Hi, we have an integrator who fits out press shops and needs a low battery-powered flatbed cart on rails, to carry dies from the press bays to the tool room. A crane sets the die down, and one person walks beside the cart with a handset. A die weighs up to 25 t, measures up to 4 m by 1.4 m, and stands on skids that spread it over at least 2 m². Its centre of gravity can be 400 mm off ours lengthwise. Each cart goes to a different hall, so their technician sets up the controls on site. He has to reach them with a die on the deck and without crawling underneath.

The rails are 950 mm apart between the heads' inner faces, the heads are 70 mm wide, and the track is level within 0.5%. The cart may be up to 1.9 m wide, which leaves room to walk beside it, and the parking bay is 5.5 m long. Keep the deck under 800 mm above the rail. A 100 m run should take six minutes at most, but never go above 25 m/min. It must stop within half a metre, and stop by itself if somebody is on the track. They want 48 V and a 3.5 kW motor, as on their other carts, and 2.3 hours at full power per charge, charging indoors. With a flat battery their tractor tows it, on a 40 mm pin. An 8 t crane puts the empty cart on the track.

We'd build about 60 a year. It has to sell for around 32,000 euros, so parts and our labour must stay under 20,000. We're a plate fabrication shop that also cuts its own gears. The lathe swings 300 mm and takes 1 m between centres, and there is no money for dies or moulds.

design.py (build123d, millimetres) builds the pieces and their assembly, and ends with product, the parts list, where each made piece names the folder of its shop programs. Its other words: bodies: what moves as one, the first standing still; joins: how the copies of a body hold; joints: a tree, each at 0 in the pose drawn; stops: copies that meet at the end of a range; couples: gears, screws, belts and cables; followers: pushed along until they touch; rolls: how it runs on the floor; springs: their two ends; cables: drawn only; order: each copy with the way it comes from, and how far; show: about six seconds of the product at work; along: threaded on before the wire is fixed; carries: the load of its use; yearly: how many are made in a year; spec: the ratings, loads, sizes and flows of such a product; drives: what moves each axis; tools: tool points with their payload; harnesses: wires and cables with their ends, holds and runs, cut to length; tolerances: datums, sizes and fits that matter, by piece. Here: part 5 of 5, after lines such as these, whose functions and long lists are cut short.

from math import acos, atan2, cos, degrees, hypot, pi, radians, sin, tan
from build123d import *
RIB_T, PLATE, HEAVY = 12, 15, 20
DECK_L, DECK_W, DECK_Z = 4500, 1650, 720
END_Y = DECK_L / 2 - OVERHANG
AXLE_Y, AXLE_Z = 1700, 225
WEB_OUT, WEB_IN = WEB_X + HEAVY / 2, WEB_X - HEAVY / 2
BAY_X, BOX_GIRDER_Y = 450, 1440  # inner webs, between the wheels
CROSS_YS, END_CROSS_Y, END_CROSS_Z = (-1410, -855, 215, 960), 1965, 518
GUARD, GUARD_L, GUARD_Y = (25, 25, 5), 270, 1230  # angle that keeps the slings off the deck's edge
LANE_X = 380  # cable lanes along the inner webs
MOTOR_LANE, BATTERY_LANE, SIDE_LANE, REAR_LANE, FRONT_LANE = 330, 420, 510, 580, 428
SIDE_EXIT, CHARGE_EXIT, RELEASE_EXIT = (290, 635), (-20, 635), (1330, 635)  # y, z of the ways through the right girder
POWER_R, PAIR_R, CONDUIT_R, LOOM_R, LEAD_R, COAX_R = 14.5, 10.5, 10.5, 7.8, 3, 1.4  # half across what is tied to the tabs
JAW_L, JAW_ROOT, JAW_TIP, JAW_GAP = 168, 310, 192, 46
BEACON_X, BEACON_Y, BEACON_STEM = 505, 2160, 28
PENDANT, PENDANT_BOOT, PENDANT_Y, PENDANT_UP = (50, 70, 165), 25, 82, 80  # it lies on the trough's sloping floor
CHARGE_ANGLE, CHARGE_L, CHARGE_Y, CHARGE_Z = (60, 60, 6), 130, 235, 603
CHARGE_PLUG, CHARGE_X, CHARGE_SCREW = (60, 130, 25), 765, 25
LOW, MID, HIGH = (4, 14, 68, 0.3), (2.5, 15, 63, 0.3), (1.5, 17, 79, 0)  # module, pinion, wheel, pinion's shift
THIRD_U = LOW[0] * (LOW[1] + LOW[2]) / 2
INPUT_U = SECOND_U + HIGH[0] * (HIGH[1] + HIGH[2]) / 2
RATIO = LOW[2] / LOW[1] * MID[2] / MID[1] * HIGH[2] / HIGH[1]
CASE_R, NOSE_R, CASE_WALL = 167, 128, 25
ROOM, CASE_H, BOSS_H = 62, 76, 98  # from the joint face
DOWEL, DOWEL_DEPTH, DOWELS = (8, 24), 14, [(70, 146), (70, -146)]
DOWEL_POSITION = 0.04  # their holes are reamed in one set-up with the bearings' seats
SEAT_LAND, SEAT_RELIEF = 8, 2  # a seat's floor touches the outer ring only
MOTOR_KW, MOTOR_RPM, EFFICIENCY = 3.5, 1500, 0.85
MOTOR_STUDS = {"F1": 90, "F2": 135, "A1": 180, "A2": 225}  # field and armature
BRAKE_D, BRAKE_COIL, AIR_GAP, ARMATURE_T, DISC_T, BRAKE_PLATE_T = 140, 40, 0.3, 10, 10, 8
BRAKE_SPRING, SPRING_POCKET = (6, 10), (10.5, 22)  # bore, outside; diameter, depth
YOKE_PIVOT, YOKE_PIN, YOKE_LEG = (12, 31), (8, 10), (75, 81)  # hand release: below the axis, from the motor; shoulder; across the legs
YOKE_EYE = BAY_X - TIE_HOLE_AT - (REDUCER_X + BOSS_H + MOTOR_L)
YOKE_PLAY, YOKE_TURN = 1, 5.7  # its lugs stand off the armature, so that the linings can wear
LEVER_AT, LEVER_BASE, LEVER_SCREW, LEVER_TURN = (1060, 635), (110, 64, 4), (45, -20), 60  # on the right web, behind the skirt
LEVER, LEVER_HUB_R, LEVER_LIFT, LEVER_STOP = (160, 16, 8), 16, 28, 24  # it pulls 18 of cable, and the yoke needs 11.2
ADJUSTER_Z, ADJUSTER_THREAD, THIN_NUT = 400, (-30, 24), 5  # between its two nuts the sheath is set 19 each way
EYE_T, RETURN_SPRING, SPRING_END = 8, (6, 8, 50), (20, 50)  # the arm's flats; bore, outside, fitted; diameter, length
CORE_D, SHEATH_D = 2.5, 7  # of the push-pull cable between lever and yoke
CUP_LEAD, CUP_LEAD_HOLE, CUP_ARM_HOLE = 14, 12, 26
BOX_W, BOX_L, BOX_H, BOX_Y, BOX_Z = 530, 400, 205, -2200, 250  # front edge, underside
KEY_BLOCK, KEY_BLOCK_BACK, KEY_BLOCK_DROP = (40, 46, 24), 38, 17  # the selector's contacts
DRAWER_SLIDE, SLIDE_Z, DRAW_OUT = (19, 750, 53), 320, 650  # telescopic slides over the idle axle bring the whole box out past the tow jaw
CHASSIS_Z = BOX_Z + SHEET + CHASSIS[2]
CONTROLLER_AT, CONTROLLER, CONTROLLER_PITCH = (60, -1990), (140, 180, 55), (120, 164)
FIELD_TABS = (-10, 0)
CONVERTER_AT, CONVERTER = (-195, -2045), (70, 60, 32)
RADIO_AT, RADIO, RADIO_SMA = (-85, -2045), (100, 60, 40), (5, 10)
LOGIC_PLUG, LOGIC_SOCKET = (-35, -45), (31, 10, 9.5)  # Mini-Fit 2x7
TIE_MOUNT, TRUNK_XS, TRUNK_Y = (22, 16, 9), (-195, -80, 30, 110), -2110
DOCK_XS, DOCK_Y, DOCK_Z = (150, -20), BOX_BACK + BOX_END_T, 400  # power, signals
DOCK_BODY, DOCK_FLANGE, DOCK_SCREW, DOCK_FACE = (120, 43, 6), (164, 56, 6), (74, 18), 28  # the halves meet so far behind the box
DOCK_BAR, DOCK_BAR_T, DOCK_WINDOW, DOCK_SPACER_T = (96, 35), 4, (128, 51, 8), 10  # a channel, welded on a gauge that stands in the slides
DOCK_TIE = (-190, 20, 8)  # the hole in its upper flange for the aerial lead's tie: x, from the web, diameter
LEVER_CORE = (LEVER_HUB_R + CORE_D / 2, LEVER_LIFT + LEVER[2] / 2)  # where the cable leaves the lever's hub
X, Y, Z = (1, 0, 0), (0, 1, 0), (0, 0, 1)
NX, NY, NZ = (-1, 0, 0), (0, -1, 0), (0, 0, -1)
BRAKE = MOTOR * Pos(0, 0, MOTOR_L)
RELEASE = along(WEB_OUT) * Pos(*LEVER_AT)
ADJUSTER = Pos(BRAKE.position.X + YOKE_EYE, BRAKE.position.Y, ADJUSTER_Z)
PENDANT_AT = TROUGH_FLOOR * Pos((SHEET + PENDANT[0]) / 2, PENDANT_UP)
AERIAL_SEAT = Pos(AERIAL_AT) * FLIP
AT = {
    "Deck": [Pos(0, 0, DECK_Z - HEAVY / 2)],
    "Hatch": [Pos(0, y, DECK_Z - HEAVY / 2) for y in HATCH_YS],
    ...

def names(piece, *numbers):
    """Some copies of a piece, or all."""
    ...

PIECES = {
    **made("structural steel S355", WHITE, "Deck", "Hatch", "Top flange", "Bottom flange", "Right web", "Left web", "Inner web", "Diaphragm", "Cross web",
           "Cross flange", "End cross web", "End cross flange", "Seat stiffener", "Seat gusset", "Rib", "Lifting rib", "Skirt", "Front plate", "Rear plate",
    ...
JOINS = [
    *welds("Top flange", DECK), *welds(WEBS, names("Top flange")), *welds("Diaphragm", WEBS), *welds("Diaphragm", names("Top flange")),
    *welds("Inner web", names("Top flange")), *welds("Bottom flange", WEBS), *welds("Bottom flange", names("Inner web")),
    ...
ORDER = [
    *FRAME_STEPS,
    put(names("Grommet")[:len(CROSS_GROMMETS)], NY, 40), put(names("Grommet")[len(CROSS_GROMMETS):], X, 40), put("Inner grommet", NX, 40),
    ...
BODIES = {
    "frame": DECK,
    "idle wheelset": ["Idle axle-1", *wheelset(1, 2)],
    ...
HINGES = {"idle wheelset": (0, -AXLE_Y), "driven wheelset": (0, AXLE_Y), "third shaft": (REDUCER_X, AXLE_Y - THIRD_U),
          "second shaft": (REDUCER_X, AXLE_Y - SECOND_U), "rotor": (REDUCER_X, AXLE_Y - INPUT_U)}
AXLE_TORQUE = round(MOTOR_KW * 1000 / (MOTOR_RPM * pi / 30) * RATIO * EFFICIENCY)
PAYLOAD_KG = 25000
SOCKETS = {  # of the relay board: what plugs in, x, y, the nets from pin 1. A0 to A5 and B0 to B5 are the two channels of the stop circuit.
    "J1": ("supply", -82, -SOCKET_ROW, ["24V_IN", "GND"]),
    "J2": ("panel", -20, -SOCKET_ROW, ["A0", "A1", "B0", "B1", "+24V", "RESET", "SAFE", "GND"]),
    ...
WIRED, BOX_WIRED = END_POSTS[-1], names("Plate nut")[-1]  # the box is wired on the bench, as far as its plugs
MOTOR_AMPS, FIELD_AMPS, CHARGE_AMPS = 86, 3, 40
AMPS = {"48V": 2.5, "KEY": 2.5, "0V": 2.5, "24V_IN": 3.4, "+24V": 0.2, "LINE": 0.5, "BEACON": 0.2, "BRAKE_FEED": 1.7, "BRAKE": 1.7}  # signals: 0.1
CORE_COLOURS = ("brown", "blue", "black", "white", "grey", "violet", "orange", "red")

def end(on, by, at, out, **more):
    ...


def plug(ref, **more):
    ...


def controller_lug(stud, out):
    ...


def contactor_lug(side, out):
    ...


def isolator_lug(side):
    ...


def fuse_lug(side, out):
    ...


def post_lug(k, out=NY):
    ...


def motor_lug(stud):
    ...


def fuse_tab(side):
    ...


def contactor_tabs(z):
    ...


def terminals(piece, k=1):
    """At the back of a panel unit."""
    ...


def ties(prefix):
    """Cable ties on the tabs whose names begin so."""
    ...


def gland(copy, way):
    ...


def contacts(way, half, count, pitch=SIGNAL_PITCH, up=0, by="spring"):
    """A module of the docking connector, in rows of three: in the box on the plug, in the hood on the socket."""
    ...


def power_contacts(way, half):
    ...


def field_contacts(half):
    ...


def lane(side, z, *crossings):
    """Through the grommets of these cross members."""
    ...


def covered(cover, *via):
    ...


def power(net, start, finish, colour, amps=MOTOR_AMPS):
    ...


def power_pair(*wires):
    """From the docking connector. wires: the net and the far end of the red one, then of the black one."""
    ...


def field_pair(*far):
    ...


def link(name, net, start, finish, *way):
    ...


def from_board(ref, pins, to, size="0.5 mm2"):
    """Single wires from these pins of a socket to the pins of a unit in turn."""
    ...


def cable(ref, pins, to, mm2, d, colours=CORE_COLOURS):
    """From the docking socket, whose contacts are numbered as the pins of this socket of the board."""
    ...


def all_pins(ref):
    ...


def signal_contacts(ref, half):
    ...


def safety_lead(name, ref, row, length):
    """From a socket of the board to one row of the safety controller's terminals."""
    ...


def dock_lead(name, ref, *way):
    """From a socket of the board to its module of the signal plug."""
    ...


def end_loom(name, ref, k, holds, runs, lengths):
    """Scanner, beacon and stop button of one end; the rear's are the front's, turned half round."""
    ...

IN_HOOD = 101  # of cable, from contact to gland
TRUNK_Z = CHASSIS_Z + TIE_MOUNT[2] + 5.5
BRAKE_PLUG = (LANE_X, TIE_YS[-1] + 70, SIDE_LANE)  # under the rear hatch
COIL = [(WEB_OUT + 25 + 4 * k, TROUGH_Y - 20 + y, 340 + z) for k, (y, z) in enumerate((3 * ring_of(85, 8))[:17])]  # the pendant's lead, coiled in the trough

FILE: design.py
# Rails: 48 V 86 A from the 24 cells, through main fuse (100 A), isolator and line contactor to the controller.
#        48 V 2.5 A from behind the isolator, through control fuse (5 A) and key switch to converter, charge meter and the controller's logic.
#        24 V 3.4 A from the converter to the relay board (5 A fuse); the safety controller's three paths make LINE, BRAKE_FEED and SAFE of it.
# Motor: the controller's M1 and M2 (armature) and F1 and F2 (field, 3 A), by the motor cable. Line contactor: LINE, by the box loom.
# Brake: BRAKE_FEED through relay K2, by the side loom and the brake lead.
# Scanners, beacons (relay K1) and the skirts' stop buttons: the front and the rear loom. Pendant and the charger's pilot: the side loom.
# All these pass the docking connectors. Their signal contacts are the shorter, so the contactor drops before the power contacts part; drawn out, the box is dead.
# Every stop button and the radio open both channels of the safety controller; a short between the channels, or to 24 V, trips it too.
# The charger's pilot and the brake's release switch cut its supply. It gives SAFE when the reset button is let go, if MIRROR shows the contactor dropped.
# Each travel button closes two contacts, FWD or REV and RUN; one without the other for 0.5 s trips it. With both it sounds the beacons (WARN), and
# 2 s later gives LINE, BRAKE_FEED and GO_FWD or GO_REV, if both outputs of the scanner that looks that way are on. The two GO nets stay in the box.
# A detection, or outputs that differ, drops all three at once, and the beacons sound on; the cart starts again only on a new press, with its warning.
# A button let go takes GO away, and LINE and BRAKE_FEED once the controller's ramp has run out.
# The key gives SAFE to the pendant or to the radio, never to both; at pendant it bridges the radio's stop contacts.
# The 48 V circuit floats: no pole is tied to the frame, and no mains comes aboard. The cells are charged with the hatch shut, and vent through the ducts.
# The lugs on the end posts and the main fuse wear insulating boots, which are not drawn
HARNESSES = [
    {**link("Battery plus", "BAT+", post_lug(0), fuse_lug(1, X), 265, (250, -780, 505)), "after": WIRED},
    {**link("Isolator link", "ISO+", isolator_lug(1), contactor_lug(1, (0.6, -0.8, 0)), 210, (245, -2050, 360)), "after": BOX_WIRED},
    {**link("Contactor link", "B+", contactor_lug(-1, NX), controller_lug("B+", X), 82), "after": BOX_WIRED},
    {"name": "Battery lead", "after": BOX_WIRED,
     "ends": {"dock": power_contacts("battery", "plug"), "isolator": isolator_lug(-1), "controller": controller_lug("B-", (0.6, 0.8, 0))},
     "runs": [["isolator", 350, "dock"], ["controller", 175, "dock"]], "wires": power_pair(("FUSED+", "isolator"), ("B-", "controller"))},
    {"name": "Motor lead", "after": BOX_WIRED,
     "ends": {"dock": power_contacts("motor", "plug"), "M1": controller_lug("M1", (0.6, 0.8, 0)), "M2": controller_lug("M2", (0.6, 0.8, 0))},
     "runs": [["M1", 195, "dock"], ["M2", 175, "dock"]], "wires": power_pair(("M1", "M1"), ("M2", "M2"))},
    {"name": "Field lead", "after": BOX_WIRED,
     "ends": {"field": field_contacts("plug"),
              "tabs": end("Controller-1", "spade 6.3", (CONTROLLER_AT[0] + FIELD_TABS[0], CONTROLLER_AT[1] + FIELD_TABS[1], CHASSIS_Z + CONTROLLER[2]), Z, row=X, pitch=15)},
     "runs": [covered("ties", "tabs", 260, (70, -1950, 400), "field")], "wires": field_pair("tabs.1", "tabs.2")},
    dock_lead("Front lead", "J6", 205, (-40, -1895, 335), (5, -1870, 380)),
    dock_lead("Rear lead", "J7", 305, (-170, -1897, 360), (-70, -1895, 375), (-37, -1860, 398)),
    dock_lead("Side lead", "J8", 255, (-105, -1897, 340), (-40, -1893, 360), (-10, -1860, 395)),
    {"name": "Battery cable", "after": WIRED,
     "ends": {"fuse": fuse_lug(-1, NZ), "minus": post_lug(-1), "dock": power_contacts("battery", "socket")},
     "holds": {**gland("Large gland-2", "battery"), **ties("battery")},
     "runs": [["dock", IN_HOOD, "gland"], covered("conduit 23", "gland", 630, (280, -1548, 412), *lane(1, BATTERY_LANE, 0), "battery 0"),
              covered("conduit 23", "battery 0", 355, *lane(1, BATTERY_LANE, 1), "battery 1"),
              ["battery 1", 390, (330, -715, 410), (170, -790, 400), "fuse"], ["battery 1", 775, (320, -700, 450), (-170, -700, 500), "minus"]],
     "wires": power_pair(("FUSED+", "fuse"), ("B-", "minus"))},
    {"name": "Charge cable", "after": WIRED,
     "ends": {"fuse": fuse_lug(-1, Z), "minus": post_lug(-1, (0.8, -0.6, 0)),
              "socket": end("Charge socket-1", "screw", (CHARGE_X, CHARGE_Y - CHARGE_PLUG[1] / 2, CHARGE_Z - CHARGE_PLUG[2] / 2), NY, row=X, pitch=20)},
     "holds": ties("charge"),
     "runs": [["fuse", 585, (170, -780, 600), "charge"], ["minus", 810, (-120, -672, 535), (40, -685, 560), (290, -615, 590), "charge"],
              ["charge", 880, (LANE_X, -110, CHARGE_EXIT[1]), (BAY_X, *CHARGE_EXIT), (WEB_OUT + 20, *CHARGE_EXIT), (750, 60, 615), "socket"]],
     "wires": [power("FUSED+", "fuse", "socket", "red", CHARGE_AMPS), ["B-", "minus.1", "socket.2", "35 mm2 black flex", CHARGE_AMPS]]},
    {"name": "Motor cable", "after": WIRED,
     "ends": {"dock": power_contacts("motor", "socket"), "field": field_contacts("socket"), **{stud: motor_lug(stud) for stud in MOTOR_STUDS}},
     "holds": {**gland("Large gland-1", "motor"), **ties("motor")},
     "runs": [["dock", IN_HOOD, "gland"], ["field", 105, "gland"], covered("conduit 23", "gland", 685, (245, -1543, 358), *lane(1, MOTOR_LANE, 0), "motor 0"),
              covered("conduit 23", "motor 0", 575, *lane(1, MOTOR_LANE, 1), "motor 1", 445, "motor 2", 715, *lane(1, MOTOR_LANE, 2), "motor 3", 545,
                      *lane(1, MOTOR_LANE, 3), "motor 4"),
              ["motor 4", 370, "A1"], ["motor 4", 335, "A2"], ["motor 4", 445, "F1"], ["motor 4", 400, "F2"]],
     "wires": [*power_pair(("M1", "A1"), ("M2", "A2")), *field_pair("F1.1", "F2.1")]},
    {"name": "Control tap", "after": BOX_WIRED, "ends": {"tap": contactor_lug(1, NX), "fuse": fuse_tab(1)},
     "runs": [["tap", 165, (165, -1980, 350), (155, -2040, 340), "fuse"]], "wires": [["ISO+", "tap.1", "fuse.1", "1.5 mm2 red", AMPS["48V"]]]},
    {"name": "Supply lead", "after": BOX_WIRED,
     "ends": {"J1": plug("J1"), "converter": end("Converter-1", "lead", (CONVERTER_AT[0], CONVERTER_AT[1] + 15, CHASSIS_Z + CONVERTER[2]), Z, row=X, pitch=4)},
     "runs": [["J1", 85, "converter"]], "wires": from_board("J1", (1, 2), "converter", "1 mm2")},
    {"name": "Radio lead", "after": BOX_WIRED,
     "ends": {"J3": plug("J3"), "radio": end("Radio receiver-1", "lead", (RADIO_AT[0] - 20, RADIO_AT[1] + 10, CHASSIS_Z + RADIO[2]), Z, row=X, pitch=3)},
     "runs": [["J3", 90, "radio"]], "wires": from_board("J3", all_pins("J3"), "radio")},
    safety_lead("Safety inputs", "J9", 0, 220),
    safety_lead("Safety outputs", "J10", 1, 225),
    {"name": "Radio coax", "after": BOX_WIRED,
     "ends": {"radio": end("Radio receiver-1", "SMA", (RADIO_AT[0] + RADIO_SMA[0], RADIO_AT[1] + RADIO_SMA[1], CHASSIS_Z + RADIO[2]), Z),
              "dock": contacts("aerial", "plug", 1, by="solder")},
     "runs": [["radio", 315, (-78, -2010, 395), (-62, -1900, 415), "dock"]], "cables": [{"kind": "coax", "d": 2 * COAX_R, "from": "radio", "to": "dock"}]},
    {"name": "Aerial lead", "after": WIRED,
     "ends": {"dock": contacts("aerial", "socket", 1, by="solder"), "aerial": end("Aerial-1", "SMA", tuple((AERIAL_SEAT * Pos(0, 0, -BEACON_STEM)).position), Z)},
     "holds": {**gland("Aerial gland-1", "aerial"), **ties("aerial"),
               "bar": {"tie": "Dock bar-1", "at": (DOCK_TIE[0], DOCK_Y + DOCK_FACE + DOCK_BAR[1] - 5, DOCK_Z + DOCK_BAR[0] / 2 + COAX_R), "along": NX}},
     "runs": [["dock", 75, "gland", 245, (-95, -1625, 420), (-140, -1700, 452), "bar", 295, (-370, -1755, 445), "aerial post", 300, "aerial end", 140,
               (-530, -2135, 440), "aerial"]],
     "cables": [{"kind": "coax", "d": 2 * COAX_R, "from": "dock", "to": "aerial"}]},
    {"name": "Box loom", "after": BOX_WIRED,

     "ends": {"J2": plug("J2"), "J4": plug("J4"), "J5": plug("J5"), "J11": plug("J11"), "fuse": fuse_tab(-1), "meter": terminals("Charge meter"),
              "stop": terminals("Stop button", 3), "coil": contactor_tabs(25), "mirror": contactor_tabs(50),
              "reset": terminals("Reset button"), "lamp": terminals("Ready lamp"), "key": terminals("Key switch"), "knob": terminals("Speed knob"),
              "selector": end("Key contacts-1", "ferrule", tuple((AT["Key contacts"][0] * Pos(0, -KEY_BLOCK_DROP)).position), Y, row=X, pitch=5),
              "converter": end("Converter-1", "lead", (CONVERTER_AT[0] + 20, CONVERTER_AT[1] - 15, CHASSIS_Z + CONVERTER[2]), Z, row=X, pitch=4),
              "logic": end("Controller-1", "Mini-Fit 2x7", (CONTROLLER_AT[0] + LOGIC_PLUG[0], CONTROLLER_AT[1] + LOGIC_PLUG[1], CHASSIS_Z + CONTROLLER[2]), Z,
                           row=X)},
     "holds": {f"t{k}": {"tie": f"Tie mount-{k}", "at": (x, TRUNK_Y, TRUNK_Z), "along": X} for k, x in enumerate(TRUNK_XS, 1)},
     "runs": [covered("ties", "t1", 118, "t2", 113, "t3", 83, "t4"), ["t4", 160, (190, -2100, 279), "coil"], ["t4", 170, (190, -2105, 305), "mirror"],
              covered("ties", "t1", 250, (-235, -2095, 290), (-215, -2040, 335), (-190, -1995, 340), "J11"),
              covered("ties", "t3", 190, (62, -2105, 305), (20, -2105, 350), "selector"),
              ["t1", 180, (-225, -2110, 300), (-190, -2120, 370), "meter"], ["t2", 165, (-140, -2100, 300), (-168, -2072, 320), "converter"],
              covered("ties", "t2", 240, (-135, -2098, 280), (-148, -2050, 300), (-148, -1995, 325), "J2"),
              ["t2", 180, (-50, -2110, 300), (-95, -2120, 370), "reset"], ["t2", 170, (-40, -2112, 300), (-42, -2120, 365), "lamp"],
              ["t3", 180, (60, -2110, 300), (25, -2120, 370), "key"], ["t3", 175, (72, -2112, 300), (75, -2120, 365), "knob"],
              covered("ties", "t3", 210, (-5, -2105, 300), (10, -2080, 355), (22, -2045, 360), "logic"),
              covered("ties", "t3", 240, (-15, -2095, 275), (-24, -2040, 305), (-55, -1990, 325), "J4"),
              covered("ties", "t3", 220, (-12, -2095, 276), (-20, -2030, 289), (-35, -1988, 319), "J5"),
              ["t4", 160, (140, -2112, 300), (137, -2120, 365), "stop"], ["t4", 120, (148, -2105, 285), (154, -2085, 315), "fuse"]],
     "wires": [["48V", "fuse.1", "key.1", "1 mm2 red", AMPS["48V"]],
               # The key switch's terminals 2 to 4 are one bridged pole
               *[["KEY", f"key.{k}", f"{unit}.1", "1 mm2 orange", AMPS["KEY"]] for k, unit in enumerate(("logic", "converter", "meter"), 2)],
               *[["0V", f"logic.{k}", f"{unit}.2", "1 mm2 black", AMPS["0V"]] for k, unit in enumerate(("converter", "meter"), 13)],
               *[[net, f"J4.{k}", f"logic.{k + 1}", "0.5 mm2 blue", 0.1] for k, net in enumerate(SOCKETS["J4"][3], 1)],
               *[[net, f"knob.{k}", f"logic.{k + 6}", "0.5 mm2 grey", 0.1] for k, net in enumerate(("POT+", "WIPER", "POT-"), 1)],
               *from_board("J2", (1, 2, 3, 4), "stop"), *from_board("J2", (5, 6), "reset"), *from_board("J2", (7, 8), "lamp"),
               *from_board("J5", (1, 2), "coil"), *from_board("J5", (3, 4), "mirror"), *from_board("J11", range(1, 8), "selector")]},
    end_loom("Front loom", "J6", 1, {**gland("Small gland-3", "front"), **ties("front")},
             [["dock", IN_HOOD, "gland"], covered("conduit 16", "gland", 605, (85, -1575, 440), (215, -1605, 475), (370, -1700, 450), "front post", 300, "front end")],
             (220, 135, 470)),
    end_loom("Rear loom", "J7", 2, {**gland("Small gland-1", "rear"), **ties("rear")},
             [["dock", IN_HOOD, "gland"], covered("conduit 16", "gland", 835, (-100, -1545, 430), (-300, -1535, 510), *lane(-1, REAR_LANE, 0), "rear 0"),
              covered("conduit 16", "rear 0", 575, *lane(-1, REAR_LANE, 1), "rear 1", 445, "rear 2", 715, *lane(-1, REAR_LANE, 2), "rear 3", 815,
                      *lane(-1, REAR_LANE, 3), "rear 4"),
              covered("spiral", "rear 4", 830, (-LANE_X, END_CROSS_Y - 40, REAR_LANE), (-LANE_X, END_CROSS_Y + 20, REAR_LANE), "rear end")], (310, 240, 345)),
    {"name": "Side loom", "after": WIRED,
     "ends": {"dock": signal_contacts("J8", "socket"),
              "handset": end("Pendant-1", "screw", tuple((PENDANT_AT * Pos(0, 0, PENDANT[2] + PENDANT_BOOT)).position), Y, row=X, pitch=2),
              "pilot": end("Charge socket-1", "ferrule", (CHARGE_X - CHARGE_PLUG[0] / 2, CHARGE_Y - 45, CHARGE_Z - CHARGE_PLUG[2] / 2), NX, row=Y, pitch=6),
              "brake": {"by": "Superseal 4", "at": BRAKE_PLUG, "out": NY, "mates": "Brake lead.plug"}},
     "holds": {**gland("Small gland-2", "side"), **ties("side"), **ties("pendant"), "fork": {"at": (LANE_X, CROSS_YS[2] + 35, SIDE_LANE), "along": Y}},
     "runs": [["dock", IN_HOOD, "gland"], covered("conduit 16", "gland", 865, (45, -1535, 430), (300, -1525, 505), *lane(1, SIDE_LANE, 0), "side 0"),
              covered("conduit 16", "side 0", 575, *lane(1, SIDE_LANE, 1), "side 1", 445, "side 2", 375, "fork"),
              ["fork", 345, "side 3", 550, *lane(1, SIDE_LANE, 3), "side 4", 50.5, "brake"],
              ["fork", 520, (370, 315, 560), (395, 298, 625), (BAY_X, *SIDE_EXIT), (WEB_OUT + 20, *SIDE_EXIT), "pendant"],
              ["pendant", 180, (685, 160, 625), (675, 180, 600), "pilot"], ["handset", 1690, (670, 335, 240), *COIL, (705, 175, 480), (700, 180, 595), "pendant"]],
     "cables": [cable("J8", range(1, 9), "handset", 0.5, 7.4), cable("J8", (9, 10), "pilot", 0.5, 4.8), cable("J8", range(11, 15), "brake", 0.5, 5.8)]},
    {"name": "Brake lead", "after": WIRED,
     "ends": {"plug": {"by": "Superseal 4", "at": BRAKE_PLUG, "out": Y, "mates": "Side loom.brake", "fitted_in_place": True},
              "coil": end("Brake magnet-1", "lead", tuple((BRAKE * Pos(BRAKE_D / 2, 0, CUP_LEAD)).position), NY)},
     "runs": [["plug", 540, (385, 1265, 470), (395, 1235, 300), (345, 1195, 235), (280, 1220, AXLE_Z), "coil"]],
     "cables": [{"kind": "4x0.5 cable", "d": 5.8, "from": "plug", "to": "coil",
                 "cores": [[net, pin, pin, colour, AMPS["BRAKE"]] for net, pin, colour in zip(SOCKETS["J8"][3][-4:], "1234", CORE_COLOURS)]}]},
]


# ---------------------------------------------------------------- what is moved by hand
def spot(frame, *at):
    return tuple((frame * Pos(*at)).position)


RELEASE_SHEATH = [["frame", spot(RELEASE, LEVER_BASE[0] / 2, *LEVER_CORE), Y], ["frame", (WEB_OUT + 90, RELEASE_EXIT[0] - 65, RELEASE_EXIT[1]), Y],
                  ["frame", (WEB_OUT + 15, *RELEASE_EXIT), NX], ["frame", (BAY_X - 10, *RELEASE_EXIT), NX],
                  ["frame", spot(ADJUSTER, -20, -15, 160), NZ], ["frame", spot(ADJUSTER, 0, 0, ADJUSTER_THREAD[1]), NZ]]
RELEASE_CABLE = [{"d": SHEATH_D, "finish": "black plastic", "through": RELEASE_SHEATH},
                 {"d": CORE_D, "finish": "steel", "through": [["release lever", spot(RELEASE, 0, *LEVER_CORE), Y], *RELEASE_SHEATH,
                                                              ["release yoke", spot(BRAKE, 0, 0, YOKE_EYE), NZ]]}]


def hand_joint(body, kind, at, axis, travel, **more):
    return {"name": body, "type": kind, "on": "frame", "moves": body, "at": at, "axis": axis, "range": [0, travel], **more}


HAND_JOINTS = [
    hand_joint("drawer", "slide", (0, BOX_Y, SLIDE_Z), NY, DRAW_OUT, holds_by=["Slide runner-2", "Slide rail-2"]),
    hand_joint("release lever", "hinge", spot(RELEASE, 0, 0, LEVER_LIFT), X, LEVER_TURN, holds_by=["Release lever-1", "Lever base-1"]),
    hand_joint("release yoke", "hinge", spot(BRAKE, 0, *YOKE_PIVOT), NY, YOKE_TURN),
    hand_joint("brake armature", "slide", spot(BRAKE, 0, 0, BRAKE_COIL), NX, AIR_GAP),
]
STOPS = [{"joint": joint, "at": at, "between": pair} for joint, ends, pair in (
    ("drawer", (0, DRAW_OUT), ["Slide runner-1", "Slide rail-1"]), ("release lever", (0, LEVER_TURN), ["Release lever-1", "Lever base-1"]),
    ("release yoke", (0,), ["Release yoke-1", "Brake magnet-1"]), ("brake armature", (0,), ["Brake armature-1", "Brake disc-1"]),
    ("brake armature", (AIR_GAP,), ["Brake armature-1", "Brake magnet-1"])) for at in ends]

CASE_TOLERANCES = {  # from the joint face, the output bearing's seat and the input bearing's
    "datums": [(THIRD_U, NOSE_R, 0), *[(u, 0, ROOM + SEAT_LAND) for u in (0, INPUT_U)]],
    "features": [{"at": (u, v, DOWEL_DEPTH / 2), "d": DOWEL[0], "size": "H7", "position": DOWEL_POSITION} for u, v in DOWELS]}


product = {
    "name": "KPX-25T battery rail transfer cart",
    "yearly": 60,
    "pieces": PIECES,
    "bodies": BODIES,
    "joins": JOINS,
    "joints": [{"name": body, "type": "hinge", "on": "frame", "moves": body, "at": [x, y, AXLE_Z], "axis": X} for body, (x, y) in HINGES.items()] + HAND_JOINTS,
    "stops": STOPS,
    "couples": [{"follows": "third shaft", "drive": "driven wheelset", "ratio": -LOW[2] / LOW[1], "between": ["Third shaft-1", "Output gear-1"]},
                {"follows": "second shaft", "drive": "third shaft", "ratio": -MID[2] / MID[1], "between": ["Second shaft-1", "Second gear-1"]},
                {"follows": "rotor", "drive": "second shaft", "ratio": -HIGH[2] / HIGH[1], "between": ["Input shaft-1", "First gear-1"]},
                {"follows": "release yoke", "drive": "release lever", "ratio": YOKE_TURN / LEVER_TURN, "cable": True}],
    "followers": [{"joint": "brake armature", "between": ["Brake armature-1", "Release yoke-1"], "toward": -1}],
    "springs": [*[{"copy": copy, "from": ["frame", spot(at, 0, 0, 0)], "to": ["brake armature", spot(at, 0, 0, SPRING_POCKET[1] + AIR_GAP)]}
                  for copy, at in zip(names("Brake spring"), AT["Brake spring"])],
                {"copy": "Return spring-1", "from": ["release yoke", spot(AT["Return spring"][0], 0, 0, 0)],
                 "to": ["frame", spot(AT["Return spring"][0], 0, 0, RETURN_SPRING[2])]}],
    "cables": RELEASE_CABLE,
    # The controller's current limit is set to twice the motor's rating, which gives the peak.
    "drives": [{"joint": "driven wheelset", "by": ["Motor stator-1", "Motor rotor-1"], "rated": AXLE_TORQUE, "peak": 2 * AXLE_TORQUE,
                "speed": round(MOTOR_RPM * 6 / RATIO), "brake": True}],
    "rolls": {"along": Y, "wheels": [[("idle wheelset", "driven wheelset")[k // 2], wheel] for k, wheel in enumerate(names("Wheel"))],
              "driven_by": "driven wheelset"},
    "tools": [{"on": "Deck-1", "at": [0, 0, DECK_Z], "payload_kg": PAYLOAD_KG}],
    "carries": [{"on": ["Deck-1", *names("Hatch")], "newtons": round(PAYLOAD_KG * 9.81)}],
    "order": ORDER,
    "tolerances": {half: CASE_TOLERANCES for half in ("Motor case half", "Arm case half")},
    "harnesses": HARNESSES,
    "show": [{"light": True, "seconds": 0.5}, {"move": {"driven wheelset": 270}, "seconds": 3}, {"move": {"driven wheelset": 0}, "seconds": 3}],
    "spec": {"size": [DECK_W + 2 * GUARD[2], 2 * (END_Y + PLATE + JAW_L), None], "grams": 6500000, "volts": 48, "watts": MOTOR_KW * 1000, "run_hours": 2.3},
}
